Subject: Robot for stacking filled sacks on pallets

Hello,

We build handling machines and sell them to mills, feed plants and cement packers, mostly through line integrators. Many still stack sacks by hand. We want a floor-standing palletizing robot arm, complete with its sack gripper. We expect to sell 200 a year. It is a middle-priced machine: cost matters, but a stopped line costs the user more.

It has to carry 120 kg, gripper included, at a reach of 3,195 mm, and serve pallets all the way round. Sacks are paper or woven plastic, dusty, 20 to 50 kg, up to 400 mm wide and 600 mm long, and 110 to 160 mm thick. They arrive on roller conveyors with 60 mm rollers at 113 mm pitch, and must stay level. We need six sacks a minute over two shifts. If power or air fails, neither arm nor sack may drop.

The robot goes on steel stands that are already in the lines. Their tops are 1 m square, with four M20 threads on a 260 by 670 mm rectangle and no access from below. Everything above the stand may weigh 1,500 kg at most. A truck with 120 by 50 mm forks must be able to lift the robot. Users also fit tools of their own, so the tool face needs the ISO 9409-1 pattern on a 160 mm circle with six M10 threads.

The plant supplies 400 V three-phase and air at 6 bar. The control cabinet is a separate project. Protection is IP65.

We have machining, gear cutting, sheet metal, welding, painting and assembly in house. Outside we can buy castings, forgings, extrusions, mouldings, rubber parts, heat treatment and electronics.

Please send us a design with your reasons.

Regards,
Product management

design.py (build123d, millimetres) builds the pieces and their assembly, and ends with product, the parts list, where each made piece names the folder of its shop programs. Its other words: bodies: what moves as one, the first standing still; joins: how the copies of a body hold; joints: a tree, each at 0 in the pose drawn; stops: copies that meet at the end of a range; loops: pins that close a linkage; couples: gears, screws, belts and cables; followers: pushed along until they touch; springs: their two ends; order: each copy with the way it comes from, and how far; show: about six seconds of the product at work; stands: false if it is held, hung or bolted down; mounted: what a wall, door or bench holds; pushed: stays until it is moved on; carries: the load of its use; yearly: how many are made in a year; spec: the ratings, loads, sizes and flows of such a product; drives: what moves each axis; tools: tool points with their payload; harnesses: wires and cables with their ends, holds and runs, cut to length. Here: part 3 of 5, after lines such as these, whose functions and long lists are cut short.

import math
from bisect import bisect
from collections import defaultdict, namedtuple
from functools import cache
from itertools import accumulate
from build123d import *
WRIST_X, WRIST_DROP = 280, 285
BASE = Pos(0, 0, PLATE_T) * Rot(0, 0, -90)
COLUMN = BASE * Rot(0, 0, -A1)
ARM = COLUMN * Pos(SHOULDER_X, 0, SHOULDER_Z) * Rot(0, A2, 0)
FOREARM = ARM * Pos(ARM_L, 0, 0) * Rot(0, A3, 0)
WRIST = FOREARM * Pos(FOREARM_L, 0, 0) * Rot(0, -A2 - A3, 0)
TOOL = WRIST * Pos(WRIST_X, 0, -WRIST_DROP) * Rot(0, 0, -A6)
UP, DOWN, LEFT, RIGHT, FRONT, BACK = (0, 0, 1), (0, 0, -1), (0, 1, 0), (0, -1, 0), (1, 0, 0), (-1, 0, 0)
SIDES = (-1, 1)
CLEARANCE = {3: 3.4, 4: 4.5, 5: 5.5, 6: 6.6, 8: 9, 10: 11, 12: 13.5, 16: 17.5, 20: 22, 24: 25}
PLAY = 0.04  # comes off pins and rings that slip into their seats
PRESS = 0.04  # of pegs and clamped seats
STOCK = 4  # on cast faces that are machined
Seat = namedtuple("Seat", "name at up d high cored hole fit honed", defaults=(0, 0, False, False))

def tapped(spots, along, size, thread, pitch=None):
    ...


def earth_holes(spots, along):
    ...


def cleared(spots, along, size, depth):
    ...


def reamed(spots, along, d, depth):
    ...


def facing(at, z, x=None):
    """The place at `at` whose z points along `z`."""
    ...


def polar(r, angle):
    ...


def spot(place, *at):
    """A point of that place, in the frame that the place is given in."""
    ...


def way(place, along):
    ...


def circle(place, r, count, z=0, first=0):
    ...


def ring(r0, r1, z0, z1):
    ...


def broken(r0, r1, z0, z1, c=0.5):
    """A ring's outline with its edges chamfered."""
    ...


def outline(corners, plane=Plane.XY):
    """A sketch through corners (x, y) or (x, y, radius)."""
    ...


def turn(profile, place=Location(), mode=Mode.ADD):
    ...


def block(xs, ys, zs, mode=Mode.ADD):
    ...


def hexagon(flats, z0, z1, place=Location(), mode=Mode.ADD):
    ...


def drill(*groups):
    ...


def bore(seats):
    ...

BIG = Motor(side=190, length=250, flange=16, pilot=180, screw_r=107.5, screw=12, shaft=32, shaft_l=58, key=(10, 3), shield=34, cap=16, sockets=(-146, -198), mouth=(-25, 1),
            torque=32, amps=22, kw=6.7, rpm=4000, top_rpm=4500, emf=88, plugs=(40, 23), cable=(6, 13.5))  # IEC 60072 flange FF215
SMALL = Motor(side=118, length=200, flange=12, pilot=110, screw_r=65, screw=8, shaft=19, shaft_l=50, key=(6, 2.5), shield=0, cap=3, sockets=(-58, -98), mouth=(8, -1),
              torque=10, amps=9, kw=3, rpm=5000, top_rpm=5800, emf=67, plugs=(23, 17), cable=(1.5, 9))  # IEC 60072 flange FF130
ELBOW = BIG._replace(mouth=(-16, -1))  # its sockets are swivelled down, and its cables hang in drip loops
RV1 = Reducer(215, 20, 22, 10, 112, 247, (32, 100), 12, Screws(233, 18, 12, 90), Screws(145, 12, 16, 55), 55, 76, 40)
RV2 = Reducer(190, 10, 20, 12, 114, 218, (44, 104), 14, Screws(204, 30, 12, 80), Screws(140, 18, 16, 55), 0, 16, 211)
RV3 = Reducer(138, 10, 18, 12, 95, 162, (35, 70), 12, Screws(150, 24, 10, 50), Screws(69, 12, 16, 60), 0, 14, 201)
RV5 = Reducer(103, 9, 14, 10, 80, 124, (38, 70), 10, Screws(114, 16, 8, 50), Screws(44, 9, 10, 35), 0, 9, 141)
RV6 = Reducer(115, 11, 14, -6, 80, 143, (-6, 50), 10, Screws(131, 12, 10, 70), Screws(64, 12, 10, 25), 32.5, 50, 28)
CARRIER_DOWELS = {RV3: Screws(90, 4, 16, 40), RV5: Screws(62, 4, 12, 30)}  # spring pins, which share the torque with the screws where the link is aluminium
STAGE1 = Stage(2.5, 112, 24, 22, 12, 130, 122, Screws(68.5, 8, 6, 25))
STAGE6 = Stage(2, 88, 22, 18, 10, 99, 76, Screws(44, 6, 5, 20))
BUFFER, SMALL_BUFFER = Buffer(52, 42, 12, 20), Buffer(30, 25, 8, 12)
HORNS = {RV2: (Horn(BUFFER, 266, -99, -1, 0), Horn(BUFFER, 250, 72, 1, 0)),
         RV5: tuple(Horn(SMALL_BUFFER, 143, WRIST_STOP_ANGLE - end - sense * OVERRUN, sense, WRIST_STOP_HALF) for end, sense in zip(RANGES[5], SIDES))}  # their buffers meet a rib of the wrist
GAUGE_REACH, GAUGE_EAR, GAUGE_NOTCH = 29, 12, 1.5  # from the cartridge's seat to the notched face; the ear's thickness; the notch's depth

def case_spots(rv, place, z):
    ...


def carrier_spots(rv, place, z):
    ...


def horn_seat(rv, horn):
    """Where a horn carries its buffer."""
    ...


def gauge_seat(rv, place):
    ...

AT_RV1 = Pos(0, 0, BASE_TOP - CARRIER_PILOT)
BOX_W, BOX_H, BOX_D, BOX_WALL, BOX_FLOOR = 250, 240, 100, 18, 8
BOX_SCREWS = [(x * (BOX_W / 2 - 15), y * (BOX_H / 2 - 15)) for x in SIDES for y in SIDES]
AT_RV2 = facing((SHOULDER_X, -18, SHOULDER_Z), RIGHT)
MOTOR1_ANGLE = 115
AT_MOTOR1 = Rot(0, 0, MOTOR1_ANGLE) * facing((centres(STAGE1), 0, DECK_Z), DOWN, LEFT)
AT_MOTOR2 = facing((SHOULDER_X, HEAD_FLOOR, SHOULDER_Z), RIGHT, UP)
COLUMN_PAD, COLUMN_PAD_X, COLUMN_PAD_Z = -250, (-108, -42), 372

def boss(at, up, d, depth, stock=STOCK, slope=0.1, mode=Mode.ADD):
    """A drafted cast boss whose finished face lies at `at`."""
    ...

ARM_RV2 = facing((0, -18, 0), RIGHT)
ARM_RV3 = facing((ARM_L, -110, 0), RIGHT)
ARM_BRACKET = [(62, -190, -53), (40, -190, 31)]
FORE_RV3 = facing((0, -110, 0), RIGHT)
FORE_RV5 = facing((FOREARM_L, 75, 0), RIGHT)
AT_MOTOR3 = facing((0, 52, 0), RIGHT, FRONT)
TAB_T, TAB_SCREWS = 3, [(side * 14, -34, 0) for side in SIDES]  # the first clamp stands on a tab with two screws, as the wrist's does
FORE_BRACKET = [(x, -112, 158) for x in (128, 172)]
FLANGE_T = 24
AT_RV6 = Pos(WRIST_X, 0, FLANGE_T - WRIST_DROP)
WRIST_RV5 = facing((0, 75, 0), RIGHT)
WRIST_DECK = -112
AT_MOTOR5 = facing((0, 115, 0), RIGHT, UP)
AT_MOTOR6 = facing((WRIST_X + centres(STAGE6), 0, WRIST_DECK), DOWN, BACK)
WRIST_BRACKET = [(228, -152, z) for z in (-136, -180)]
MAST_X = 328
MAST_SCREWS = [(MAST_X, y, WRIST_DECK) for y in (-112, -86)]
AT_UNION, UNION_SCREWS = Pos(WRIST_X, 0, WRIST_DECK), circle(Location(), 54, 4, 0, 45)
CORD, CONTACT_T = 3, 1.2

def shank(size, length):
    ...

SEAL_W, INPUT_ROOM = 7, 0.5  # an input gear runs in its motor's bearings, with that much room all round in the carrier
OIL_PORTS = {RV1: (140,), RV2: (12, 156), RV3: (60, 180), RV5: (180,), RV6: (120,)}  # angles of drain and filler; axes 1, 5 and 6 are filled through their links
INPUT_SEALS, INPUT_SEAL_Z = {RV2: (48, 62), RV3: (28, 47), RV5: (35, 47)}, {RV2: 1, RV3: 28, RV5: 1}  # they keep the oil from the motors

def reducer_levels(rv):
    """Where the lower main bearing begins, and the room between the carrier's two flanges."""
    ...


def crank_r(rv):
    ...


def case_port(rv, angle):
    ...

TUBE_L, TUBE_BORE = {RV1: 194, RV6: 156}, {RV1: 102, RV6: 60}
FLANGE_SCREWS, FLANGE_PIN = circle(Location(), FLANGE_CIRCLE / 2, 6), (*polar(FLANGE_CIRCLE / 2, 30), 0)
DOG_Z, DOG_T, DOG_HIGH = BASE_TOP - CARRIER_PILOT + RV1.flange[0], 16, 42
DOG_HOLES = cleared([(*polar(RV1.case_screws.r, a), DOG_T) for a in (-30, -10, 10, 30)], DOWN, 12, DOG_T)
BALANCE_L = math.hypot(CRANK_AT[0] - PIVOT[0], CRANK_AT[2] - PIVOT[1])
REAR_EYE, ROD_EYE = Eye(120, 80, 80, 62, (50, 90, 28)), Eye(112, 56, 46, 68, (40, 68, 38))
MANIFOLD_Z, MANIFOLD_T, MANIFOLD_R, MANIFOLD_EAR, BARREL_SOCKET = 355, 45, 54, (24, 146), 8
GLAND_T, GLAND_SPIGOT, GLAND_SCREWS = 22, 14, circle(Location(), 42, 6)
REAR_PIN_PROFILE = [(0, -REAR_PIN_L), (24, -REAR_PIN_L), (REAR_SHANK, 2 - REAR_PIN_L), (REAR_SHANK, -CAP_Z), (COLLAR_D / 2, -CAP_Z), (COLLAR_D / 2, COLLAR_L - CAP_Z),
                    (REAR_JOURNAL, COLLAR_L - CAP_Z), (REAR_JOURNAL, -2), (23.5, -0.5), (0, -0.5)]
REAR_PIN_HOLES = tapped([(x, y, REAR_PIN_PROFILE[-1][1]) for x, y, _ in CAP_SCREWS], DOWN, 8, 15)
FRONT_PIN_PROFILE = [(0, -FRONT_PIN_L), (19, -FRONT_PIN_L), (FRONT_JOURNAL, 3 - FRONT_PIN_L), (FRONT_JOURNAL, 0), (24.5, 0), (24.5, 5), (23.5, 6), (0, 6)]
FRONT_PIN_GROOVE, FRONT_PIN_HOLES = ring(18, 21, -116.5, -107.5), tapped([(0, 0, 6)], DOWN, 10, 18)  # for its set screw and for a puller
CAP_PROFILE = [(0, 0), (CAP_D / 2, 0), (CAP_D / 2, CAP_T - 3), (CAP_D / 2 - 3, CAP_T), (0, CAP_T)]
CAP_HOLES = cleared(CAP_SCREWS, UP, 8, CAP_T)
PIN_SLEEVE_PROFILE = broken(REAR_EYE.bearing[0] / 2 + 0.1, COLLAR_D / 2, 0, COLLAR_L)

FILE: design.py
@cache
def make_rear_pin():
    with BuildPart() as pin:
        turn(REAR_PIN_PROFILE)
        drill(REAR_PIN_HOLES)
    return pin.part


@cache
def make_rear_pin_sleeve():
    with BuildPart() as sleeve:
        turn(PIN_SLEEVE_PROFILE)
    return sleeve.part


@cache
def make_front_pin():
    with BuildPart() as pin:
        turn(FRONT_PIN_PROFILE)
        turn(FRONT_PIN_GROOVE, mode=Mode.SUBTRACT)
        drill(FRONT_PIN_HOLES)
    return pin.part


@cache
def make_pin_cap():
    with BuildPart() as cap:
        turn(CAP_PROFILE)
        drill(CAP_HOLES)
    return cap.part


@cache
def make_accumulator():
    with BuildPart() as vessel:
        turn([*shank(16, 12), (17, 0), (17, 14), (73, 14, 52), (73, 156, 54), (16, 156), (16, 178, 3), (0, 178)])
        hexagon(36, 1, 12)
        turn([(0, -13), (4, -13), (4, 22), (65, 22, 45), (65, 148, 47), (0, 148)], mode=Mode.SUBTRACT)
    return vessel.part


GAUGE_D, GAUGE_HIGH = 68, 46


@cache
def make_pressure_gauge():
    with BuildPart() as gauge:
        turn([*shank(12, 12), (7, 0), (7, 16), (GAUGE_D / 2 - 2, 16, 3), (GAUGE_D / 2 - 2, 38), (GAUGE_D / 2, 38), (GAUGE_D / 2, GAUGE_HIGH, 2), (29, GAUGE_HIGH),
              (29, GAUGE_HIGH - 3), (0, GAUGE_HIGH - 3)])
        hexagon(17, 0, 10)
        extrude(outline([(-9, -2), (24, 0), (-9, 2)], Plane.XY.offset(GAUGE_HIGH - 3)), 1)  # hand
        for k in range(11):
            extrude(outline(ring(21, 27, -0.5, 0.5), Plane.XY.offset(GAUGE_HIGH - 3)).rotate(Axis.Z, 27 * k - 135), -0.4, mode=Mode.SUBTRACT)
    return gauge.part


@cache
def make_capped_valve(size, length):
    with BuildPart() as valve:
        turn([*shank(size, length), (8, 0), (8, 26), (12, 26), (12, 46, 3), (0, 46)])
        hexagon(19, 0, 10)
    return valve.part


BELLOWS_L = round(BALANCE_L - ROD_EYE.flat - MANIFOLD_Z - MANIFOLD_T - 1)
BELLOWS_CRESTS, BELLOWS_PITCH, BELLOWS_FOLD = (62, 62, 61, 58, 54, 49, 42, 28, 27, 27, 27), 12, 22
Cuff = namedtuple("Cuff", "r z grams")  # where a band clamp grips the bellows
CUFFS, BAND_W, BAND_T = {"Gland": Cuff(55, 11, 38), "Rod": Cuff(21, BELLOWS_L - 6, 20)}, 9, 0.7


@cache
def make_cuff_clamp(cuff):
    """Worm-drive band clamp, DIN 3017."""
    with BuildPart() as clamp:
        turn(ring(cuff.r - 0.2, cuff.r - 0.2 + BAND_T, -BAND_W / 2, BAND_W / 2))
        worm = facing((cuff.r + 4.6, 0, 0), LEFT)
        turn(broken(0, BAND_W / 2, -9, 9), worm)
        hexagon(7, 9, 14, worm)
    return clamp.part


@cache
def make_bellows():
    """Its cuffs are 2 % under the gland and the rod; it unfolds over the whole stroke."""
    folds = [(r, 34 + BELLOWS_PITCH * k + z) for k, crest in enumerate(BELLOWS_CRESTS) for r, z in ((crest - 1, -2), (crest, 0), (crest - 1, 2), (max(crest - BELLOWS_FOLD, 21), BELLOWS_PITCH / 2))]
    cuff, nose = [(50.9, GLAND_T), (50.9, 2), (55, 2), (55, GLAND_T)], [(21, BELLOWS_L), (17.15, BELLOWS_L), (17.15, BELLOWS_L - 12)]
    with BuildPart() as bellows:
        turn([*cuff, *folds, *nose, *[(r - 2.5, z) for r, z in folds[::-1]]])
    return bellows.part


# ---------------------------------------------------------------- connector box
# A closed tub. Each cable enters its floor through a gland of its own, which seals it, grips it and earths its screen all round.
# The board stands on the floor and the sockets sit in the left wall, so all is wired from the open front and nothing hangs on the panel that shuts it.
GASKET_T, PANEL_T, BOX_DRAFT, BOX_WELL = 2, 4, 1.5, 22
BOX_OUTLINE = [(x * BOX_W / 2, y * BOX_H / 2, 10) for x, y in ((-1, -1), (1, -1), (1, 1), (-1, 1))]
BOARD_AT, BOARD_W, BOARD_H, BOARD_T, STANDOFF_L, STANDOFF_STUD = (-5, -46), 170, 90, 1.6, 8, 6
BOARD_SCREWS = [(x * (BOARD_W / 2 - 5), y * (BOARD_H / 2 - 5)) for x in (-1, 0, 1) for y in SIDES]
BOX_PAD, HEADER_PITCH = 20, 30  # height of the pads for board and earth screws; between the resolvers' headers
AT_BOARD = Pos(*BOARD_AT, BOX_PAD + STANDOFF_L) * Rot(0, 0, 180)
BOARD_POSTS, BOX_EARTHS = [spot(AT_BOARD, *p, -STANDOFF_L) for p in BOARD_SCREWS], [(82, 20, BOX_PAD), (82, 62, BOX_PAD)]
AT_SOCKETS = facing((BOX_W / 2 - 4, 0, 0), FRONT, LEFT)  # the milled left wall: x down, y out from the base
MOTOR_SOCKET, MOTOR_SOCKET_CUT, SOCKET_DEEP = (36, 50), (82, 72), 20
MOTOR_SOCKET_SCREWS = [(x * 55, y * 32.5) for x in SIDES for y in SIDES]  # rectangular connector, size 32 B
ROUND_SOCKETS, BOX_STRAP = {"Data socket": (-76, 78), "Tool socket": (-44, 52), "Air inlet": (-44, 82)}, (-84, 30)
PANEL_SCREWS = [p for side in SIDES for k in (-1, 0, 1) for p in ((side * (BOX_W / 2 - 10), 72 * k), (76 * k, side * (BOX_H / 2 - 10)))]
SIGNAL_D, EARTH_D, TOOL_CABLE_D, AIR_D = 6, 5, 6, 8
Gland = namedtuple("Gland", "thread flats cable")
GLANDS = {"Large power": Gland(25, 29, BIG.cable[1]), "Small power": Gland(20, 24, SMALL.cable[1]), "Signal": Gland(16, 20, SIGNAL_D),
          "Earth": Gland(12, 16, EARTH_D), "Tool": Gland(12, 16, TOOL_CABLE_D), "Air": Gland(16, 20, AIR_D)}
ENTRIES = {"Large power": [(x, 82) for x in (10, -30, -70)], "Small power": [(x, 46) for x in (-34, -70)], "Signal": [(BOARD_AT[0] - HEADER_PITCH * k, 15) for k in range(-2, 3)],
           "Earth": [(44, 86)], "Tool": [(0, 46)], "Air": [(30, 46)]}
BOX_SEATS = [Seat("screw well", (*p, BOX_D - BOX_WELL), UP, 12, BOX_WELL) for p in BOX_SCREWS]
BOX_PADS = [Seat("pad", at, UP, 22, 3) for at in (*BOARD_POSTS, *BOX_EARTHS)]
BOX_HOLES = cleared([(*p, 0) for p in BOX_SCREWS], UP, 6, BOX_D - BOX_WELL)
BOX_THREADS = (tapped([(*p, BOX_D) for p in PANEL_SCREWS], DOWN, 4, 8) + tapped(BOARD_POSTS, DOWN, 3, 8) + earth_holes(BOX_EARTHS, DOWN)
               + [h for kind, spots in ENTRIES.items() for h in tapped([(*p, 0) for p in spots], UP, GLANDS[kind].thread, BOX_FLOOR + 3, 1.5)]
               + tapped([spot(AT_SOCKETS * Pos(*MOTOR_SOCKET), *p, 0) for p in MOTOR_SOCKET_SCREWS], BACK, 5, 7)
               + tapped([spot(AT_SOCKETS, *p, 0) for p in ROUND_SOCKETS.values()], BACK, 20, SOCKET_DEEP, 1.5) + earth_holes([spot(AT_SOCKETS, *BOX_STRAP, 0)], BACK))


def box_opening():
    w, h = BOX_W / 2 - BOX_WALL, BOX_H / 2 - BOX_WALL
    half = [(w - 3, 12 - h), (w - 3, h - 12), (w - 15, h), (15 - w, h)]
    return outline([(s * x, s * y, 8) for s in SIDES for x, y in half])


def socket_window():
    (x, y), (w, h) = MOTOR_SOCKET, MOTOR_SOCKET_CUT
    return outline([(*p, 5) for p in ring(x - w / 2, x + w / 2, y - h / 2, y + h / 2)]).moved(AT_SOCKETS)


@cache
def box_casting():
    with BuildPart() as box:
        extrude(outline(BOX_OUTLINE, Plane.XY.offset(-STOCK)), BOX_D + 2 * STOCK, taper=BOX_DRAFT)
        extrude(Pos(0, 0, BOX_FLOOR) * box_opening(), BOX_D, taper=-BOX_DRAFT, mode=Mode.SUBTRACT)
        for spots, d in ((BOARD_POSTS, 11), (BOX_EARTHS, 18)):
            for at in spots:
                boss(at, UP, d, BOX_PAD - BOX_FLOOR + 1, 2)
        fillet(box.edges().filter_by_position(Axis.Z, BOX_FLOOR - 0.01, BOX_FLOOR + 0.01), 3)
        boss((BOX_W / 2 - BOX_WALL - 2, BOX_STRAP[0], BOX_STRAP[1] + 10), UP, 14, BOX_STRAP[1] + 4, 0, 0.03)  # keeps the strap's hole blind
    return box.part


@cache
def make_connector_box():
    with BuildPart() as box:
        add(box_casting())
        block((-BOX_W, AT_SOCKETS.position.X), (-BOX_H, BOX_H), (0, BOX_D), Mode.INTERSECT)
        extrude(socket_window(), -SOCKET_DEEP, mode=Mode.SUBTRACT)
        bore(BOX_SEATS + BOX_PADS)
        drill(BOX_HOLES + BOX_THREADS)
    return box.part


def pierced(face, holes):
    """A flat blank with round holes (centre, diameter)."""
    return face.cut(*[Face(Wire.make_circle(d / 2, Plane(origin=(*at[:2], 0)))) for at, d in holes]).face()


def gasket_outline():
    return pierced(outline(BOX_OUTLINE).cut(box_opening()).face(), [(p, CLEARANCE[6]) for p in BOX_SCREWS] + [(p, CLEARANCE[4]) for p in PANEL_SCREWS])


def panel_outline():
    return pierced(outline(BOX_OUTLINE), [(p, CLEARANCE[4]) for p in PANEL_SCREWS])


@cache
def make_box_gasket():
    with BuildPart() as gasket:
        extrude(gasket_outline(), GASKET_T, dir=UP)
    return gasket.part


@cache
def make_connector_panel():
    with BuildPart() as panel:
        extrude(panel_outline(), PANEL_T, dir=UP)
    return panel.part


@cache
def make_resolver_board():
    with BuildPart() as board:
        extrude(pierced(outline(ring(-BOARD_W / 2, BOARD_W / 2, -BOARD_H / 2, BOARD_H / 2)), [(p, 3.2) for p in BOARD_SCREWS]), BOARD_T, dir=UP)
    return board.part


@cache
def make_standoff():
    with BuildPart() as post:
        hexagon(5.5, 0, STANDOFF_L)
        turn([*shank(3, STANDOFF_STUD), (0, 0)])
        turn(ring(0, 1.5, 1.5, STANDOFF_L), mode=Mode.SUBTRACT)
    return post.part


@cache
def make_motor_socket():
    w, h = MOTOR_SOCKET_CUT
    with BuildPart() as socket:
        extrude(outline([(*p, 4) for p in ring(-62, 62, -42, 42)]), 4)
        extrude(outline([(*p, 5) for p in ring(-47, 47, -41, 41)]), 30)
        block((1 - w / 2, w / 2 - 1), (1 - h / 2, h / 2 - 1), (12, 30), Mode.SUBTRACT)
        extrude(outline([(*p, 5) for p in ring(1 - w / 2, w / 2 - 1, 1 - h / 2, h / 2 - 1)]), -SOCKET_DEEP)
        drill(cleared([(*p, 0) for p in MOTOR_SOCKET_SCREWS], UP, 5, 4))
    return socket.part


@cache
def make_bulkhead(d, high):
    """A round socket or air union as it stands in the wall."""
    with BuildPart() as socket:
        turn(broken(0, d / 2, 4 - SOCKET_DEEP, high))
        hexagon(d + 4, 0, 4)
        turn(ring(0, d / 2 - 3, high - 9, high), mode=Mode.SUBTRACT)
    return socket.part


@cache
def make_cable_gland(g):
    with BuildPart() as gland:
        turn([*shank(g.thread, BOX_FLOOR - 1), (g.thread / 2, 24, 3), (0, 24)])
        for z0, z1 in ((0, 4), (10, 18)):
            hexagon(g.flats, z0, z1)
        turn(ring(0, g.cable / 2, -BOX_FLOOR, 24), mode=Mode.SUBTRACT)
    return gland.part


# ---------------------------------------------------------------- rotary union of axis 6, bought whole: it hangs in the guard tube and passes the tool's air and signals
UNION_D, UNION_FLANGE, UNION_T, UNION_L, UNION_FLATS, UNION_COLLAR = 54, 92, 12, 130, 44, 21
UNION_END = -WRIST_DROP - WRIST_DECK - 12  # the rotor's flats stand in the adapter plate, which drives it
UNION_PORTS, UNION_PORT_L = {"signals": (0, 12), "air": (0, -12)}, 12


def union_ports(z, out):
    for at in UNION_PORTS.values():
        turn([(0, -1), (6, -1), (6, UNION_PORT_L), (2.5, UNION_PORT_L), (2.5, 2), (0, 2)], facing((*at, z), out))


@cache
def make_union_stator():
    with BuildPart() as stator:
        with BuildSketch():
            RectangleRounded(UNION_FLANGE, UNION_FLANGE, 8)
        extrude(amount=UNION_T)
        turn(ring(0, RV6.hollow_r + 3, 0, UNION_T - 3), mode=Mode.SUBTRACT)
        turn(broken(15, UNION_D / 2, -UNION_L, UNION_T - 2, 1))
        turn(ring(0, UNION_COLLAR + 0.1, -UNION_T - 0.05, 0.05), mode=Mode.SUBTRACT)
        union_ports(UNION_T, UP)
        drill(cleared(UNION_SCREWS, UP, 5, UNION_T))
    return stator.part


@cache
def make_union_rotor():
    with BuildPart() as rotor:
        turn(broken(0, UNION_D / 2, UNION_END, -UNION_L - 0.1, 1))
        for side in SIDES:
            block((side * UNION_FLATS / 2, side * UNION_D), (-UNION_D, UNION_D), (UNION_END, UNION_END + 18), Mode.SUBTRACT)
        turn(ring(0, 14.97, -UNION_L - 1, 0))
        turn(ring(0, UNION_COLLAR, -UNION_T, 0))
        union_ports(UNION_END, DOWN)
    return rotor.part


# ---------------------------------------------------------------- conduit clamps and their brackets
CONDUIT_D, THIN_D = 48, 31
Clamp = namedtuple("Clamp", "rings width stud grams")  # rings: (y, z, bore) above the foot; the conduits run along x
CLAMPS = {"Base": Clamp(((0, 44, 39), (0, 76, 17)), 24, 10, 150), "Stacked": Clamp(((0, 44, CONDUIT_D), (0, 87, THIN_D)), 24, 10, 200),
          "Twin": Clamp(((0, 24, THIN_D), (34, 24, THIN_D)), 18, 10, 100), "Single": Clamp(((0, 24, THIN_D),), 18, 6, 60), "Small": Clamp(((0, 14, 19),), 14, 6, 35),
          "Mini": Clamp(((0, 9, 4.5),), 10, 6, 6), "Tabbed": Clamp(((0, 24, THIN_D), (34, 24, THIN_D)), 18, 0, 130)}
SHEET_T, CLAMP_STUD = 5, {6: 8, 10: 12}
Bracket = namedtuple("Bracket", "leg holes shelf stud turned t bend_r", defaults=(0, SHEET_T, 6))  # leg in x and z, bent at z = 0 into a shelf in x and y; the clamp is screwed in at stud, turned by that angle
COLUMN_BRACKET_AT = Pos(sum(COLUMN_PAD_X) / 2, COLUMN_PAD, 404)
COLUMN_BRACKET = Bracket([(-52, -11), (-52, -50, 10), (52, -50, 10), (52, -11)], [(x - COLUMN_BRACKET_AT.position.X, COLUMN_PAD_Z - 404) for x in COLUMN_PAD_X],
                         [(52, -11), (52, -50, 10), (0, -124, 10), (-100, -124, 10), (-100, -84, 10), (-52, -70, 10), (-52, -11)], (-35, -100))
ELBOW_BRACKET_AT = Pos(150, FORE_BRACKET[0][1], 188)
ELBOW_BRACKET = Bracket([(-40, -11), (-40, -46, 8), (40, -46, 8), (40, -11)], [(x - 150, z - 188) for x, _, z in FORE_BRACKET],
                        [(40, -11), (40, -36, 8), (-30, -62, 20), (-130, -62, 8), (-130, -18, 8), (-40, -18, 3), (-40, -11)], (-60, -40), 35)
ARM_PLATE, ARM_CLAMP = [(48, -76, 12), (84, -64, 12), (180, -16, 10), (180, 34, 10), (16, 52, 14)], (158, 8)
ARM_CLAMP_TURN = -14  # it points down along the shoulder loop
WRIST_PLATE, WRIST_CLAMP = [(150, -62, 8), (150, -128, 8), (205, -196, 8), (248, -196, 10), (248, -118, 10), (216, -112, 6), (216, -62, 8)], (178, -80)
ARM_PLATE_HOLES, WRIST_PLATE_HOLES = tapped([(*ARM_CLAMP, 0)], UP, 10, SHEET_T + 3), tapped([spot(Pos(*WRIST_CLAMP), *at) for at in TAB_SCREWS], UP, 8, SHEET_T + 3)
MAST_W, MAST_HIGH, MAST_AT = 26, 190, Pos(MAST_X, -154, WRIST_DECK) * Rot(180, 0, 0)  # it stands between the legs of the loop
MAST = Bracket([(-MAST_W / 2, -23), (-MAST_W / 2, -MAST_HIGH, 8), (MAST_W / 2, -MAST_HIGH, 8), (MAST_W / 2, -23)], [],
               [(MAST_W / 2, -23), (MAST_W / 2, -80, 6), (-MAST_W / 2, -80, 6), (-MAST_W / 2, -23)], None, t=8, bend_r=15)
MAST_LEGS, MAST_TIE = (-169, -130), 60  # the conduit's loop rises on its right face and falls on its left; the height at which both are tied
MAST_HOLES = [spot(MAST_AT.inverse(), *at)[:2] for at in MAST_SCREWS]


@cache
def make_clamp(clamp):
    # Each ring opens to take its conduit; drawn shut and in one piece
    half = clamp.width / 2
    with BuildPart() as part:
        turn(ring(0, half - 1, 0, clamp.rings[0][1]))
        if clamp.stud:
            turn([*shank(clamp.stud, CLAMP_STUD[clamp.stud]), (0, 0)])
        else:
            extrude(outline([(-24, -44, 6), (24, -44, 6), (24, -22, 6), (half, half, 3), (-half, half, 3), (-24, -22, 6)]), TAB_T)
            drill(cleared(TAB_SCREWS, UP, 8, TAB_T))
        for mode, wall in ((Mode.ADD, 3), (Mode.SUBTRACT, 0)):
            for y, z, d in clamp.rings:
                turn(ring(0, d / 2 + wall, -half, half), facing((0, y, z), FRONT), mode)
    return part.part


def bent_bracket(b):
    """The leg's outside lies on y = 0 and the shelf's outside on z = 0."""
    reach = b.t + b.bend_r
    with BuildPart() as bracket:
        extrude(outline(b.leg, Plane.XZ), b.t)
        extrude(outline(b.shelf), -b.t)
        with BuildSketch(Plane.YZ.offset(b.leg[0][0])):
            with Locations((-reach, -reach)):
                Circle(reach)
                Circle(b.bend_r, mode=Mode.SUBTRACT)
                Rectangle(reach, reach, align=Align.MIN, mode=Mode.INTERSECT)
        extrude(amount=b.leg[-1][0] - b.leg[0][0])
        if b.stud:
            drill(cleared([(x, 0, z) for x, z in b.holes], RIGHT, 10, b.t), tapped([(*b.stud, 0)], DOWN, 10, b.t + 3))
        else:
            drill(cleared([(*p, 0) for p in MAST_HOLES], DOWN, 8, b.t))
    return bracket.part


@cache
def make_column_bracket():
    return bent_bracket(COLUMN_BRACKET)


@cache
def make_elbow_bracket():
    return bent_bracket(ELBOW_BRACKET)


@cache
def make_conduit_mast():
    return bent_bracket(MAST)


def plate_blank(corners, screws):
    return pierced(outline(corners), [((x, z), CLEARANCE[10]) for x, _, z in screws])


def clamp_plate(corners, screws, holes):
    with BuildPart() as plate:
        extrude(plate_blank(corners, screws), SHEET_T, dir=UP)
        drill(holes)
    return plate.part


@cache
def make_arm_clamp_plate():
    return clamp_plate(ARM_PLATE, ARM_BRACKET, ARM_PLATE_HOLES)


@cache
def make_wrist_clamp_plate():
    return clamp_plate(WRIST_PLATE, WRIST_BRACKET, WRIST_PLATE_HOLES)


# ---------------------------------------------------------------- gripper: z = 0 is the flange's face, the forks' shafts lie along x
BEAM_X, BEAM_W, BEAM_H, BEAM_L, BEAM_TOP = 128, 30, 60, 804, -57
SLOT_OPEN, SLOT_LIP, SLOT_W, SLOT_DEEP, BEAM_CORE = 8.2, 2.2, 16.5, 9, 6.8  # profile 30 x 60, slot 8
BEAM_FACE, BEAM_FOOT = BEAM_X + BEAM_W / 2, BEAM_TOP - BEAM_H
ADAPTER_W, ADAPTER_T, FRAME_SCREWS = 244, 12, (-106, -70, 70, 106)
SLEEVE_D, SLEEVE_L = 18, -BEAM_TOP - ADAPTER_T  # steel sleeves in the plastic spacer bars take the screws' clamping force
SPACER_H, SLEEVE_PROFILE = SLEEVE_L - 0.5, [*broken(0, SLEEVE_D / 2 + PRESS, 0, SLEEVE_L)[:4], (CLEARANCE[6] / 2, SLEEVE_L), (CLEARANCE[6] / 2, 0)]
SHAFT_Y, SHAFT_Z, SHAFT_D, SHAFT_BODY, SHAFT_HALF = 226, -167, 20, 25, 198
SADDLE_T, SADDLE_SCREWS = 12, (184, 292)
BLOCK_X, BLOCK_T, BLOCK_HALF, BLOCK_LOW, BLOCK_SCREW = 147, 20, 54, 38, 36
BLOCK_HIGH, BEARING_X = BEAM_FOOT - SADDLE_T - SHAFT_Z, BLOCK_X + BLOCK_T - 12
SWING_X, SWING_T, SWING_HUB_T, SWING_HUB_R, LOCK_D, LOCK_DEEP = 170, 20, 30, 42, 47, 24
RAIL_Y, RAIL_T, RAIL_H, RAIL_L, RAIL_Z = 252, 15, 20, 720, (-273, -374)
TINES, TINE_PITCH, TINE_T = 7, 113, 15
TINE = [(RAIL_Y, -260, 2), (232, -260, 2), (232, -425, 16), (80, -425, 60), (16, -435, 2), (16, -441, 2), (80, -447, 60), (RAIL_Y, -447, 26)]
LEVER_L, LEVER_LEAN, LEVER_T, LEVER_R, FORK_OPENS = 100, 15, 15, (27, 15), 48
LEVER_HUB_R, LEVER_HUB_T, LEVER_LOCK_D = 26, 25, 34
TRUNNION, TRUNNION_X, TRUNNION_T, TRUNNION_D = (332, -74), 38, 15, 16
PRESS_Y, PRESS_STROKE, PRESS_BODY, PRESS_RODS, PRESS_PLATE = 120, 100, (45, 18, -175), 31, (-310, -300)
BAR_L, BAR_W, BAR_T = 430, 44, 25
JUNCTION_Y, JUNCTION_Z, JUNCTION = -121, -97, (100, 70, 60)
VALVE_Y, VALVE_Z, VALVE_T, VALVE_W = 62, BEAM_TOP - BEAM_H / 2, 34, 48
WYE_AT, WYE_LEAN = (BEAM_FACE, -50, -22), 33

RAIL_BACK = RAIL_Y + RAIL_T - SHAFT_Y
SWING_EDGE = (RAIL_BACK + 31, RAIL_BACK + 17)  # the arm's outer edge at the upper and the lower rail
LEVER_PIN = (SHAFT_Y + polar(LEVER_L, 90 - LEVER_LEAN)[0], SHAFT_Z + polar(LEVER_L, 90 - LEVER_LEAN)[1])
RAM_L = math.dist(LEVER_PIN, TRUNNION)
RAM_STROKE = 80
TINE_X = [TINE_PITCH * (k - (TINES - 1) / 2) for k in range(TINES)]
PRESS_SCREWS = [(x, PRESS_Y - 9, 0) for x in (-16, 16)]
ADAPTER = [(*p, 4) for p in ring(-BEAM_FACE, BEAM_FACE, -ADAPTER_W / 2, ADAPTER_W / 2)]
ADAPTER_SUNK = [(side * x, side * y, -7) for side in SIDES for x, y, _ in PRESS_SCREWS]
ADAPTER_SLOT = [(*p, 10) for p in ring(-UNION_FLATS / 2 - 0.4, UNION_FLATS / 2 + 0.4, -33, 33)]  # for the rotary union
ADAPTER_SEATS = [Seat("counterbore", at, UP, 11, -at[2]) for at in ADAPTER_SUNK]
ADAPTER_HOLES = (cleared(FLANGE_SCREWS, DOWN, 10, ADAPTER_T) + reamed([FLANGE_PIN], DOWN, 10, ADAPTER_T + 2)
                 + cleared([(side * BEAM_X, y, 0) for side in SIDES for y in FRAME_SCREWS] + [(x, y, 0) for x, y, _ in ADAPTER_SUNK], DOWN, 6, ADAPTER_T))
SPACER_HOLES = reamed([(0, y, 0) for y in FRAME_SCREWS], DOWN, SLEEVE_D, SPACER_H + 2) + tapped([(BEAM_W / 2, WYE_AT[1], WYE_AT[2] + ADAPTER_T)], BACK, 4, 12)
SADDLE_HALF = [(104, 172, 4), (BLOCK_X + BLOCK_T, 172, 4), (BLOCK_X + BLOCK_T, 306, 4), (120, 306, 12), (70, 352, 6)]
SADDLE = [(104, 280, 14), *SADDLE_HALF, *[(-x, y, r) for x, y, r in SADDLE_HALF[::-1]], (-104, 280, 14)]
TRUNNION_BLOCK = [(-36, BEAM_FOOT - TRUNNION[1], 1), (20, BEAM_FOOT - TRUNNION[1], 1), (20, 22, 8), (-36, 22, 8)]
TRUNNION_SCREWS = (-24, 8)
SADDLE_HOLES = (cleared([(side * BEAM_X, y, 0) for side in SIDES for y in SADDLE_SCREWS]
                        + [(side * (TRUNNION_X + TRUNNION_T / 2), TRUNNION[0] + y, 0) for side in SIDES for y in TRUNNION_SCREWS], DOWN, 6, SADDLE_T)
                + cleared([(side * (BLOCK_X + BLOCK_T / 2), SHAFT_Y + k * BLOCK_SCREW, 0) for side in SIDES for k in SIDES], DOWN, 8, SADDLE_T)
                + tapped([(side * 88, 298, 0) for side in SIDES], DOWN, 6, SADDLE_T + 2))
BEARING_BLOCK = [(-BLOCK_HALF, -BLOCK_LOW, 8), (BLOCK_HALF, -BLOCK_LOW, 8), (BLOCK_HALF, BLOCK_HIGH, 1), (-BLOCK_HALF, BLOCK_HIGH, 1)]
BLOCK_HOLES = tapped([(k * BLOCK_SCREW, BLOCK_HIGH, BLOCK_T / 2) for k in SIDES], RIGHT, 8, 16)
BLOCK_SEATS = [Seat("shaft hole", (0, 0, 0), UP, 36, BLOCK_T), Seat("seat of bearing 6004", (0, 0, BLOCK_T - 12), UP, 42 - PRESS / 2, 12, 36, 36, True)]
TRUNNION_HOLES = tapped([(x, BEAM_FOOT - TRUNNION[1], TRUNNION_T / 2) for x in TRUNNION_SCREWS], LEFT, 6, 15)
SWING_HOLES = [h for x, z in zip(SWING_EDGE, RAIL_Z) for h in cleared([(x, z - SHAFT_Z, SWING_T / 2)], BACK, 8, x - RAIL_BACK)]
SWING_SEATS = [Seat("seat of the locking assembly", (0, 0, SWING_HUB_T - LOCK_DEEP), UP, LOCK_D, LOCK_DEEP, 0, 0, True)]
SWING_BORE = reamed([(0, 0, SWING_HUB_T)], DOWN, SHAFT_D, SWING_HUB_T + 2)
RAIL_HOLES = cleared([(x, 0, RAIL_T) for x in TINE_X], DOWN, 6, RAIL_T) + tapped([(side * (SWING_X + SWING_T / 2), 0, RAIL_T) for side in SIDES], DOWN, 8, RAIL_T + 3)
TINE_HOLES = tapped([(RAIL_Y, z, TINE_T / 2) for z in RAIL_Z], BACK, 6, 23)
LEVER_HOLES = reamed([(0, LEVER_L, LEVER_T)], DOWN, 14, LEVER_T + 2)
LEVER_SEATS = [Seat("seat of the locking bush", (0, 0, -0.5), UP, LEVER_LOCK_D, LEVER_HUB_T + 0.5, 0, 0, True)]
BAR = [(*p, 3) for p in ring(-BAR_L / 2, BAR_L / 2, -BAR_W / 2, BAR_W / 2)]
BAR_SCREWS = [(x, 0, 8) for x in (-16, 16)]

BAR_SEATS, BAR_HOLES = [Seat("counterbore", at, DOWN, 14, at[2]) for at in BAR_SCREWS], cleared([(x, y, 0) for x, y, _ in BAR_SCREWS], UP, 6, BAR_T)


@cache
def make_adapter_plate():
    with BuildPart() as plate:
        extrude(outline(ADAPTER), -ADAPTER_T)
        extrude(outline(ADAPTER_SLOT), -ADAPTER_T, mode=Mode.SUBTRACT)
        bore(ADAPTER_SEATS)
        drill(ADAPTER_HOLES)
    return plate.part


@cache
def make_spacer_bar():
    with BuildPart() as bar:
        block((-BEAM_W / 2, BEAM_W / 2), (-ADAPTER_W / 2 + 2, ADAPTER_W / 2 - 2), (-SPACER_H, 0))
        drill(SPACER_HOLES)
    return bar.part


@cache
def make_spacer_sleeve():
    with BuildPart() as sleeve:
        turn(SLEEVE_PROFILE)
    return sleeve.part


def beam_section():
    """The profile's outline, with one slot in each narrow face and two in each wide one."""
    a, b = SLOT_OPEN / 2, SLOT_W / 2
    half = [(a, 0), (a, SLOT_LIP), (b, SLOT_LIP), (b, 4.6), (b - 4.4, SLOT_DEEP)]
    groove = [(-u, v) for u, v in half] + half[::-1]
    w, h = BEAM_W / 2, BEAM_H / 2
    side = [*[(u, v - h) for u, v in groove], (w - 1, -h), (w, 1 - h), *[(w - v, at + u) for at in (-w, w) for u, v in groove], (w, h - 1), (w - 1, h)]
    return side + [(-x, -y) for x, y in side]


BEAM_VOID = [(-12, -4), (-4, -9), (4, -9), (12, -4), (12, 4), (4, 9), (-4, 9), (-12, 4)]


@cache
def make_beam():
    with BuildPart() as beam:
        with BuildSketch():
            add(outline(beam_section()))
            add(outline(BEAM_VOID), mode=Mode.SUBTRACT)
            with GridLocations(0, BEAM_W, 1, 2):
                Circle(BEAM_CORE / 2, mode=Mode.SUBTRACT)
        extrude(amount=BEAM_L / 2, both=True)
    return beam.part


@cache
def make_end_cap():
    with BuildPart() as cap:
        extrude(outline([(*p, 2) for p in ring(-BEAM_W / 2, BEAM_W / 2, -BEAM_H / 2, BEAM_H / 2)]), 4)
        for side in SIDES:
            turn([*shank(BEAM_CORE + PRESS, 10), (0, 0)], Pos(0, side * BEAM_W / 2))
    return cap.part


@cache
def make_slot_nut(size):
    """z = 0 is the profile's face."""
    half = [(3.9, -1), (3.9, -SLOT_LIP), (7.8, -SLOT_LIP), (7.8, -4.4), (4.4, -7.8)]
    with BuildPart() as nut:
        extrude(outline(half + [(-y, z) for y, z in half[::-1]], Plane.YZ), 9, both=True)
        turn(ring(0, size / 2, -9, 0), mode=Mode.SUBTRACT)
    return nut.part


@cache
def make_saddle_plate():
    with BuildPart() as plate:
        extrude(outline(SADDLE), -SADDLE_T)
        drill(SADDLE_HOLES)
    return plate.part


@cache
def make_bearing_block():
    with BuildPart() as part:
        extrude(outline(BEARING_BLOCK), BLOCK_T)
        bore(BLOCK_SEATS)
        drill(BLOCK_HOLES)
    return part.part


TRUNNION_BORE = reamed([(0, 0, TRUNNION_T)], DOWN, TRUNNION_D + 2, TRUNNION_T + 2)


@cache
def make_trunnion_block():
    with BuildPart() as part:
        extrude(outline(TRUNNION_BLOCK), TRUNNION_T)
        drill(TRUNNION_HOLES + TRUNNION_BORE)
    return part.part


SHAFT_END = [(SHAFT_BODY / 2 - 0.01, BEARING_X), (SHAFT_D / 2, BEARING_X), (SHAFT_D / 2, SHAFT_HALF - 1), (SHAFT_D / 2 - 1, SHAFT_HALF), (0, SHAFT_HALF)]
SHAFT_PROFILE = [(r, -z) for r, z in SHAFT_END[::-1]] + SHAFT_END


@cache
def make_fork_shaft():
    with BuildPart() as shaft:
        turn(SHAFT_PROFILE)
    return shaft.part


def lever_outline():
    (hub, eye), lean = LEVER_R, math.degrees(math.asin((LEVER_R[0] - LEVER_R[1]) / LEVER_L))
    (ax, ay), (bx, by) = polar(hub, lean), polar(eye, lean)
    with BuildSketch() as sketch:
        with BuildLine():
            ThreePointArc((-ax, ay), (0, -hub), (ax, ay))
            Line((ax, ay), (bx, LEVER_L + by))
            ThreePointArc((bx, LEVER_L + by), (0, LEVER_L + eye), (-bx, LEVER_L + by))
            Line((-bx, LEVER_L + by), (-ax, ay))
        make_face()
    return sketch.face()


@cache
def make_fork_lever():
    with BuildPart() as lever:
        extrude(lever_outline(), LEVER_T, dir=UP)
        turn(ring(0, LEVER_HUB_R, 0, LEVER_HUB_T))
        bore(LEVER_SEATS)
        drill(LEVER_HOLES)
    return lever.part


def swing_outline():
    wide, slim = SWING_EDGE
    with BuildSketch() as sketch:
        Circle(SWING_HUB_R)
        add(outline([(0, 0), (10, -36), (RAIL_BACK, -52, 24), (RAIL_BACK, -220, 2), (slim, -220, 2), (slim, -136, 12), (wide, -120, 4), (wide, -30, 20), (26, 26)]))
        fillet([v for v in sketch.vertices() if abs(math.hypot(v.X, v.Y) - SWING_HUB_R) < 0.01 and abs(v.Y) > 1], 12)
    return sketch.face()


@cache
def make_swing_arm_left():
    with BuildPart() as arm:
        extrude(swing_outline(), SWING_T, dir=UP)
        turn(ring(0, SWING_HUB_R, 0, SWING_HUB_T))
        bore(SWING_SEATS)
        drill(SWING_HOLES + SWING_BORE)
    return arm.part


@cache
def make_swing_arm_right():
    with BuildPart() as arm:
        add(make_swing_arm_left())
        mirror(about=Plane.YZ, mode=Mode.REPLACE)
    return arm.part


@cache
def make_locking_assembly():
    """Drawn tightened: its cones make a press fit on the shaft and in the hub."""
    with BuildPart() as lock:
        turn(broken((SHAFT_D - PRESS) / 2, (LOCK_D + PRESS) / 2, 0, 20))
        for at in circle(Location(), 17, 8):
            turn(broken(0, 5, 19, 26), Pos(at))
            hexagon(5, 22, 26, Pos(at), Mode.SUBTRACT)
    return lock.part


@cache
def make_locking_bush():
    """Drawn tightened: its slim cone makes a press fit on the shaft and in the lever."""
    with BuildPart() as lock:
        turn(broken((SHAFT_BODY - 0.02 - PRESS) / 2, (LEVER_LOCK_D + PRESS) / 2, 0, LEVER_HUB_T + 12))
        turn(broken(LEVER_LOCK_D / 2 - 1, LEVER_R[0] + 1, LEVER_HUB_T, LEVER_HUB_T + 12))
        for at in circle(Location(), 22, 6, LEVER_HUB_T + 12):
            turn(broken(0, 5, -1, 6), Pos(at))
            hexagon(5, 2, 6, Pos(at), Mode.SUBTRACT)
    return lock.part


@cache
def make_tine_rail():
    with BuildPart() as rail:
        block((-RAIL_L / 2, RAIL_L / 2), (-RAIL_H / 2, RAIL_H / 2), (0, RAIL_T))
        drill(RAIL_HOLES)
    return rail.part


@cache
def make_tine():
    with BuildPart() as tine:
        extrude(outline(TINE), TINE_T)
        drill(TINE_HOLES)
    return tine.part


@cache
def make_hold_down_bar():
    with BuildPart() as bar:
        extrude(outline(BAR), BAR_T)
        bore(BAR_SEATS)
        drill(BAR_HOLES)
    return bar.part


# Fork cylinder: the trunnions lie on x, y is up, the rod runs along z.
RAM_PORTS = [(0, -36, -32), (0, -40, -180)]
CLEVIS_W, CLIP_Z = 30, 30.3
LATCH_Z = -179  # end lock: with the fork shut, a sprung pin drops into the groove of the piston's tail there; drawn with the pin lifted
RAM_THREADS = tapped(RAM_PORTS, LEFT, 12, 11, 1.5)


@cache
def make_fork_cylinder():
    with BuildPart() as cylinder:
        extrude(outline([(*p, 10) for p in ring(-37.5, 37.5, -36, 36)], Plane.XY.offset(-44)), 62)
        turn(ring(0, 36, -168, -44))
        turn([(0, -190), (16, -190), (18, -193), (41, -193), (43, -191), (43, -167), (0, -167)])
        turn([(0, 30), (11, 30), (11, 58), (9, 60), (0, 60)], facing((0, 0, LATCH_Z), LEFT))  # houses the end lock's pin and spring
        block((-50, 50), (-60, -40), (-200, -160), Mode.SUBTRACT)
        for at in circle(Location(), 30, 4, -193, 45):
            turn(ring(0, 3.5, 0, 6), Pos(at), Mode.SUBTRACT)
        reach = TRUNNION_X + TRUNNION_T + 2
        turn(broken(0, TRUNNION_D / 2 - 0.02, -reach, reach, 1), facing((0, 0, 0), FRONT))
        turn([(0, LATCH_Z - 8), (10.03, LATCH_Z - 8), (10.03, -160), (31.5, -160), (31.5, -60), (10.03, -60), (10.03, 20), (0, 20)], mode=Mode.SUBTRACT)
        drill(RAM_THREADS)
        for z in (-152, -72):  # reed switches on their bands
            turn(ring(35, 36.6, z - 4, z + 4))
            block((-5, 5), (35, 45), (z - 12, z + 12))
    return cylinder.part


@cache
def make_fork_ram():
    """Piston, rod and clevis."""
    with BuildPart() as ram:
        tail = [(0, LATCH_Z - 7), (10, LATCH_Z - 7), (10, LATCH_Z - 3.5), (7, LATCH_Z - 3.5), (7, LATCH_Z + 3.5), (10, LATCH_Z + 3.5), (10, -160)]
        turn([*tail, (31.47, -160), (31.47, -140), (10, -140), (10, RAM_L - 38), (0, RAM_L - 38)])
        hexagon(24, RAM_L - 50, RAM_L - 42)
        extrude(outline([(-13, RAM_L - 42), (13, RAM_L - 42), (13, RAM_L + 14, 10), (-13, RAM_L + 14, 10)], Plane.YZ), CLEVIS_W / 2, both=True)
        block((-LEVER_T / 2 - 0.3, LEVER_T / 2 + 0.3), (-20, 20), (RAM_L - 32, RAM_L + 20), Mode.SUBTRACT)
        turn(ring(0, 6, -20, 20), facing((0, 0, RAM_L), FRONT), Mode.SUBTRACT)
    return ram.part


@cache
def make_clevis_pin():
    with BuildPart() as pin:
        turn(broken(0, (12 - PLAY) / 2, -1, CLEVIS_W + 4))
        turn(broken(0, 8, -3, 0))
        turn(ring(4.5, 7, CLIP_Z, CLIP_Z + 1.15), mode=Mode.SUBTRACT)  # DIN 6799
    return pin.part


THROTTLE_MOUTH = (34, 0, 26)


@cache
def make_flow_control():
    """A one-way throttle: it meters the air that leaves the cylinder."""
    with BuildPart() as valve:
        turn([*shank(12, 8), (7, 0), (7, 26), (0, 26)])
        hexagon(17, 0, 8)
        turn([(0, -50), (5, -50), (5, -44), (2, -44), (2, -34), (11, -34), (11, 12), (9, 14), (9, 34), (2.5, 34), (2.5, 22), (0, 22)], facing((0, 0, 26), FRONT))
    return valve.part


PRESS_PORTS = [(PRESS_BODY[0] + 14, 0, z) for z in (-138, -162)]
PRESS_THREADS = tapped([(x, side * (y - PRESS_Y), -ADAPTER_T) for x, y, _ in PRESS_SCREWS for side in SIDES], DOWN, 6, 13)
BAR_THREADS = tapped([(x, y, PRESS_PLATE[0]) for x, y, _ in BAR_SCREWS], UP, 6, 11)


@cache
def make_guided_cylinder():
    x, y, z = PRESS_BODY
    with BuildPart() as body:
        extrude(outline([(*p, 3) for p in ring(-x, x, -y, y)], Plane.XY.offset(z)), -z - ADAPTER_T)
        for at in (-18, 18):  # switch grooves
            for side in SIDES:
                block((at - 2, at + 2), (side * (y - 3), side * y), (z, -ADAPTER_T), Mode.SUBTRACT)
        for side in SIDES:
            turn(ring(0, 6.03, z, z + 150), Pos(side * PRESS_RODS, 0), Mode.SUBTRACT)
        turn([(0, z), (5.03, z), (5.03, z + 12), (12.5, z + 12), (12.5, z + 24 + PRESS_STROKE), (0, z + 24 + PRESS_STROKE)], mode=Mode.SUBTRACT)
        for at in PRESS_PORTS:
            turn([(0, -15), (6.5, -15), (6.5, 0), (2.5, 0), (2.5, -10), (0, -10)], facing(at, FRONT))
        drill(PRESS_THREADS)
    return body.part


@cache
def make_guided_slide():
    x, y, z = PRESS_BODY
    with BuildPart() as slide:
        block((-x, x), (2 - y, y - 2), PRESS_PLATE)
        for side in SIDES:
            turn(ring(0, 6, PRESS_PLATE[1], z + 46), Pos(side * PRESS_RODS, 0))
        turn([(0, PRESS_PLATE[1]), (5, PRESS_PLATE[1]), (5, z + 12), (12.47, z + 12), (12.47, z + 24), (0, z + 24)])
        drill(BAR_THREADS)
    return slide.part


# What hangs on the front beam has x to the left, y up and z forward.
VALVE_SCREWS = [(0, side * BEAM_W / 2, 0) for side in SIDES]
VALVE_THREADS = tapped([(-VALVE_W / 2, y, VALVE_T / 2) for y in (22, -32)], FRONT, 12, 9, 1.5)  # exhaust ports
VALVE_INLET, VALVE_LEAD = (-VALVE_W / 2 - 20, -4, VALVE_T / 2), (0, -90, VALVE_T / 2)
VALVE_OUTLETS = [(VALVE_W / 2 + 22, y, VALVE_T / 2) for y in (30, 14, -14, -30)]  # A, B, B, A: twin outlets


@cache
def make_valve():
    half = VALVE_W / 2
    with BuildPart() as valve:
        block((-half, half), (-56, 34), (0, VALVE_T))
        block((4 - half, half - 4), (34, 50), (1, VALVE_T - 1))
        extrude(outline([(*p, 4) for p in ring(-17, 17, -84, -52)], Plane.XY.offset(3)), VALVE_T - 6)  # coils
        turn(ring(0, 6, -8, 0), facing(VALVE_LEAD, RIGHT))
        drill(VALVE_THREADS)
        turn([(0, -21), (10, -21), (10, -4), (8, -4), (8, 0), (2.5, 0), (2.5, -12), (0, -12)], facing(VALVE_INLET, BACK))
        for at in VALVE_OUTLETS:
            turn([(0, -23), (7.5, -23), (7.5, 0), (2.5, 0), (2.5, -12), (0, -12)], facing(at, FRONT))
        drill(cleared(VALVE_SCREWS, UP, 4, VALVE_T))
    return valve.part


@cache
def make_silencer():
    with BuildPart() as silencer:
        turn([*shank(12, 6), (6.5, 0), (6.5, 8), (4.5, 24, 2), (0, 24)])
        hexagon(15, 0, 7)
    return silencer.part


JUNCTION_SCREWS = [(side * 38, BEAM_FOOT + BEAM_W / 2 - JUNCTION_Z, 0) for side in SIDES]
JUNCTION_INLET = (6, JUNCTION[1] / 2 + 10, 34)
JUNCTION_OUTLETS = [(x, -JUNCTION[1] / 2 - 5, z) for x, z in ((36, 20), (36, 44), (12, 14), (-10, 14))]


@cache
def make_junction_box():
    w, h, d = JUNCTION
    with BuildPart() as box:
        extrude(outline([(*p, 5) for p in ring(-w / 2, w / 2, -h / 2, h / 2)]), d)
        fillet(box.faces().sort_by(Axis.Z)[-1].edges(), 2)
        for x, y in ring(6 - w / 2, w / 2 - 6, 6 - h / 2, h / 2 - 6):  # lid screws
            turn(ring(2.5, 3.5, d - 2, d), Pos(x, y), Mode.SUBTRACT)
        turn([(0, -11), (13, -11), (13, -4), (7, -4), (7, 0), (0, 0)], facing(JUNCTION_INLET, LEFT))
        for at in JUNCTION_OUTLETS:
            turn(ring(0, 5, -6, 0), facing(at, RIGHT))
        bore([Seat("screw well", (x, y, 4), UP, 9, d) for x, y, _ in JUNCTION_SCREWS])
        drill(cleared(JUNCTION_SCREWS, UP, 4, 4))
    return box.part


WYE_T = 22
WYE_INLET, WYE_OUTLETS = (0, 52, WYE_T / 2), [(x, -8, WYE_T / 2) for x in (-13, 13)]


@cache
def make_y_fitting():
    with BuildPart() as wye:
        extrude(outline([(-13, -5), (13, -5), (13, 18), (0, 32), (-13, 18)], Plane.XY.offset(4)), WYE_T - 8)
        turn(ring(0, 4.5, 0, WYE_T))
        for at, out in ((WYE_INLET, LEFT), *[(at, RIGHT) for at in WYE_OUTLETS]):
            turn([(0, -32), (9.5, -32, 6), (9.5, -4), (7, -4), (7, -2), (9, -2), (9, 0), (2.5, 0), (2.5, -14), (0, -14)], facing(at, out))
        drill(cleared([(0, 0, 0)], UP, 4, WYE_T))
    return wye.part


# ---------------------------------------------------------------- where the copies stand, in the order in which they are fitted
# Set screws, the counterbalance's rod and the screws in gears and gripper go in with locking compound, which has no join of its own
PLACES, BODIES, JOINS, SCREWS, EARTHS = defaultdict(list), defaultdict(list, base=[]), [], {}, {}
OVER = Rot(180, 0, 0)


def last(piece):
    return f"{piece}-{len(PLACES[piece])}"


def put(piece, body, places, along=UP, travel=60, **joins):
    """One step: copies come in along that axis of their places; press="Base-1" joins each to that copy."""
    places, names = places if isinstance(places, list) else [places], []
    for place in places:
        PLACES[piece].append(place)
        names.append(last(piece))
    BODIES[body] += names
    JOINS.extend([name, other, how] for name in names for how, other in joins.items())
    return {"put": names, "from": way(places[0], along), "travel": travel}


def together(*steps):
    return {**steps[0], "put": [name for step in steps for name in step["put"]]}


def group(name, steps, comes, travel):
    """What is built aside and then fitted whole."""
    first = next(step for step in steps if "put" in step)
    del first["from"], first["travel"]
    return [{"group": name, "steps": steps}, {"put": ["@" + name], "from": comes, "travel": travel}]


def screw(size, length, body, frame, spots, out, washer=0, painted=False):
    """Cap screws whose heads, or washers of that thickness, bear at the spots."""
    piece, places = f"{'Painted screw' if painted else 'Screw'} M{size}x{length}", [frame * facing(at, out) for at in spots]
    SCREWS[piece] = size, length, painted
    under = [put(f"Washer M{size}", body, places, travel=10)] if washer else []
    return [*under, put(piece, body, [at * Pos(0, 0, washer) for at in places], travel=length + 2)]


def fit_earths(body, frame, out, **spots):
    """Each of these screws takes one lug and does nothing else; the toothed washer under the lug bites through the paint."""
    washers = put("Contact washer", body, [frame * facing(at, out) for at in spots.values()], travel=10)
    EARTHS.update(zip(spots, washers["put"]))
    return [washers, *screw(6, 12, body, frame * Pos(Vector(out) * CONTACT_T), spots.values(), out)]


MOTOR_SIZE = {BIG: "Large motor", ELBOW: "Elbow motor", SMALL: "Small motor"}
MOTOR_AT = {1: COLUMN * AT_MOTOR1, 2: COLUMN * AT_MOTOR2, 3: FOREARM * AT_MOTOR3, 5: WRIST * AT_MOTOR5, 6: WRIST * AT_MOTOR6}
Drive = namedtuple("Drive", "reducer motor stage case_on case_at carrier_on carrier_at motor_on")
DRIVES = {1: Drive(RV1, BIG, STAGE1, "column", COLUMN * AT_RV1, "base", BASE * AT_RV1, "column"),
          2: Drive(RV2, BIG, None, "upper arm", ARM * ARM_RV2, "column", COLUMN * AT_RV2, "column"),
          3: Drive(RV3, ELBOW, None, "upper arm", ARM * ARM_RV3, "forearm", FOREARM * FORE_RV3, "forearm"),
          5: Drive(RV5, SMALL, None, "forearm", FOREARM * FORE_RV5, "wrist", WRIST * WRIST_RV5, "wrist"),
          6: Drive(RV6, SMALL, STAGE6, "wrist", WRIST * AT_RV6, "gripper", TOOL * Pos(0, 0, FLANGE_T), "wrist")}


def motor_part(axis, part):
    motor = DRIVES[axis].motor
    return f"{MOTOR_SIZE[motor]} {part}-{sum(j.motor is motor for k, j in DRIVES.items() if k <= axis)}"


def motor_gap(axis):
    return round((MOTOR_AT[axis].position - DRIVES[axis].carrier_at.position).length)


def fit_reducer(axis):
    """The reducer is dressed on the bench and screwed to the link that takes its case."""
    rv, _, stage, case_on, case_at, carrier_on, carrier_at, _ = DRIVES[axis]
    name, (seat, top, low), s = f"Reducer A{axis}", reducer_levels(rv), rv.case_screws
    level = lambda z: carrier_at * Pos(0, 0, z)
    parts = [put(f"{name} case", case_on, case_at), put(f"{name} carrier", carrier_on, carrier_at), put(f"{name} main bearing", carrier_on, [level(seat), level(top)]),
             put(f"{name} seal", case_on, case_at * Pos(0, 0, seat - 1) * OVER),  # a lip seal's open side faces the oil
             put(f"{name} disc", carrier_on, [level((3 * low + top) / 4), level((low + 3 * top) / 4) * OVER]),
             put(f"{name} crank", carrier_on, [carrier_at * Pos(at) for at in circle(Location(), crank_r(rv), 3)])]
    if stage:
        gear, gear_at = f"centre gear {axis}", case_at * Rot(0, 0, MOTOR1_ANGLE * (axis == 1) + 180 / stage.wheel)
        steps = [together(*parts, put(f"{name} input gear", gear, gear_at), put(f"{name} input bearing", carrier_on, [level(low - 9), level(rv.length - 8)])),
                 put(f"Guard tube A{axis}", carrier_on, carrier_at, DOWN, TUBE_L[rv] + 10, glue=f"{name} carrier-1"),
                 put(f"Wheel A{axis}", gear, gear_at * Pos(0, 0, stage.z), travel=80),
                 *screw(stage.screws.size, stage.screws.length, gear, gear_at, circle(Location(), stage.screws.r, stage.screws.count, stage.z + stage.web), UP)]
    else:
        steps = [together(*parts, put(f"{name} input seal", carrier_on, level(INPUT_SEAL_Z[rv] + SEAL_W) * OVER))]
    steps += [*[put("Painted screw plug", case_on, case_at * case_port(rv, angle)) for angle in OIL_PORTS[rv]],
              *[put("Buffer" if horn.buffer is BUFFER else "Small buffer", case_on, case_at * horn_seat(rv, horn), travel=25) for horn in HORNS.get(rv, ())],
              put(f"Case O-ring A{axis}", case_on, case_at * Pos(0, 0, rv.flange[1] - 0.4 * CORD), travel=120),
              put(f"Carrier O-ring A{axis}", carrier_on, level(0.4 * CORD), DOWN, 170)]
    steps = group(name.lower(), steps, way(case_at, DOWN), 160)
    spots = case_spots(rv, Location(), rv.flange[0])
    if axis == 1:  # four of its screws also hold the dog
        dog_at, spots = COLUMN * Pos(0, 0, DOG_Z - DOG_T), spots[2:-2]
        steps += [put("Stop dog", case_on, dog_at, DOWN), *screw(s.size, 100, case_on, dog_at, [(*h.at[:2], 0) for h in DOG_HOLES], DOWN, painted=True)]
    return steps + screw(s.size, s.length, case_on, case_at, spots, DOWN, painted=True)


def fit_carrier_pins(axis, link):
    """They are driven into the bare link; the carrier's screws draw them into the carrier."""
    joint = DRIVES[axis]
    pins = CARRIER_DOWELS[joint.reducer]
    places = [joint.carrier_at * Rot(0, 0, 360 * k / pins.count) * Pos(pins.r, 0, -pins.length / 2) for k in range(pins.count)]
    return put(f"Spring pin {pins.size}x{pins.length}", joint.carrier_on, places, travel=pins.length, press=link)


def screw_carrier(axis, wall, washer=0):
    joint = DRIVES[axis]
    s = joint.reducer.carrier_screws
    return screw(s.size, s.length, joint.carrier_on, joint.carrier_at, carrier_spots(joint.reducer, Location(), -wall), DOWN, washer)


def fit_cartridge(axis):
    d = DRIVES[axis]
    body, at = (d.case_on, d.case_at) if axis == 6 else (d.carrier_on, d.carrier_at)
    return put("Zeroing cartridge", body, gauge_seat(d.reducer, at), travel=GAUGE_REACH)
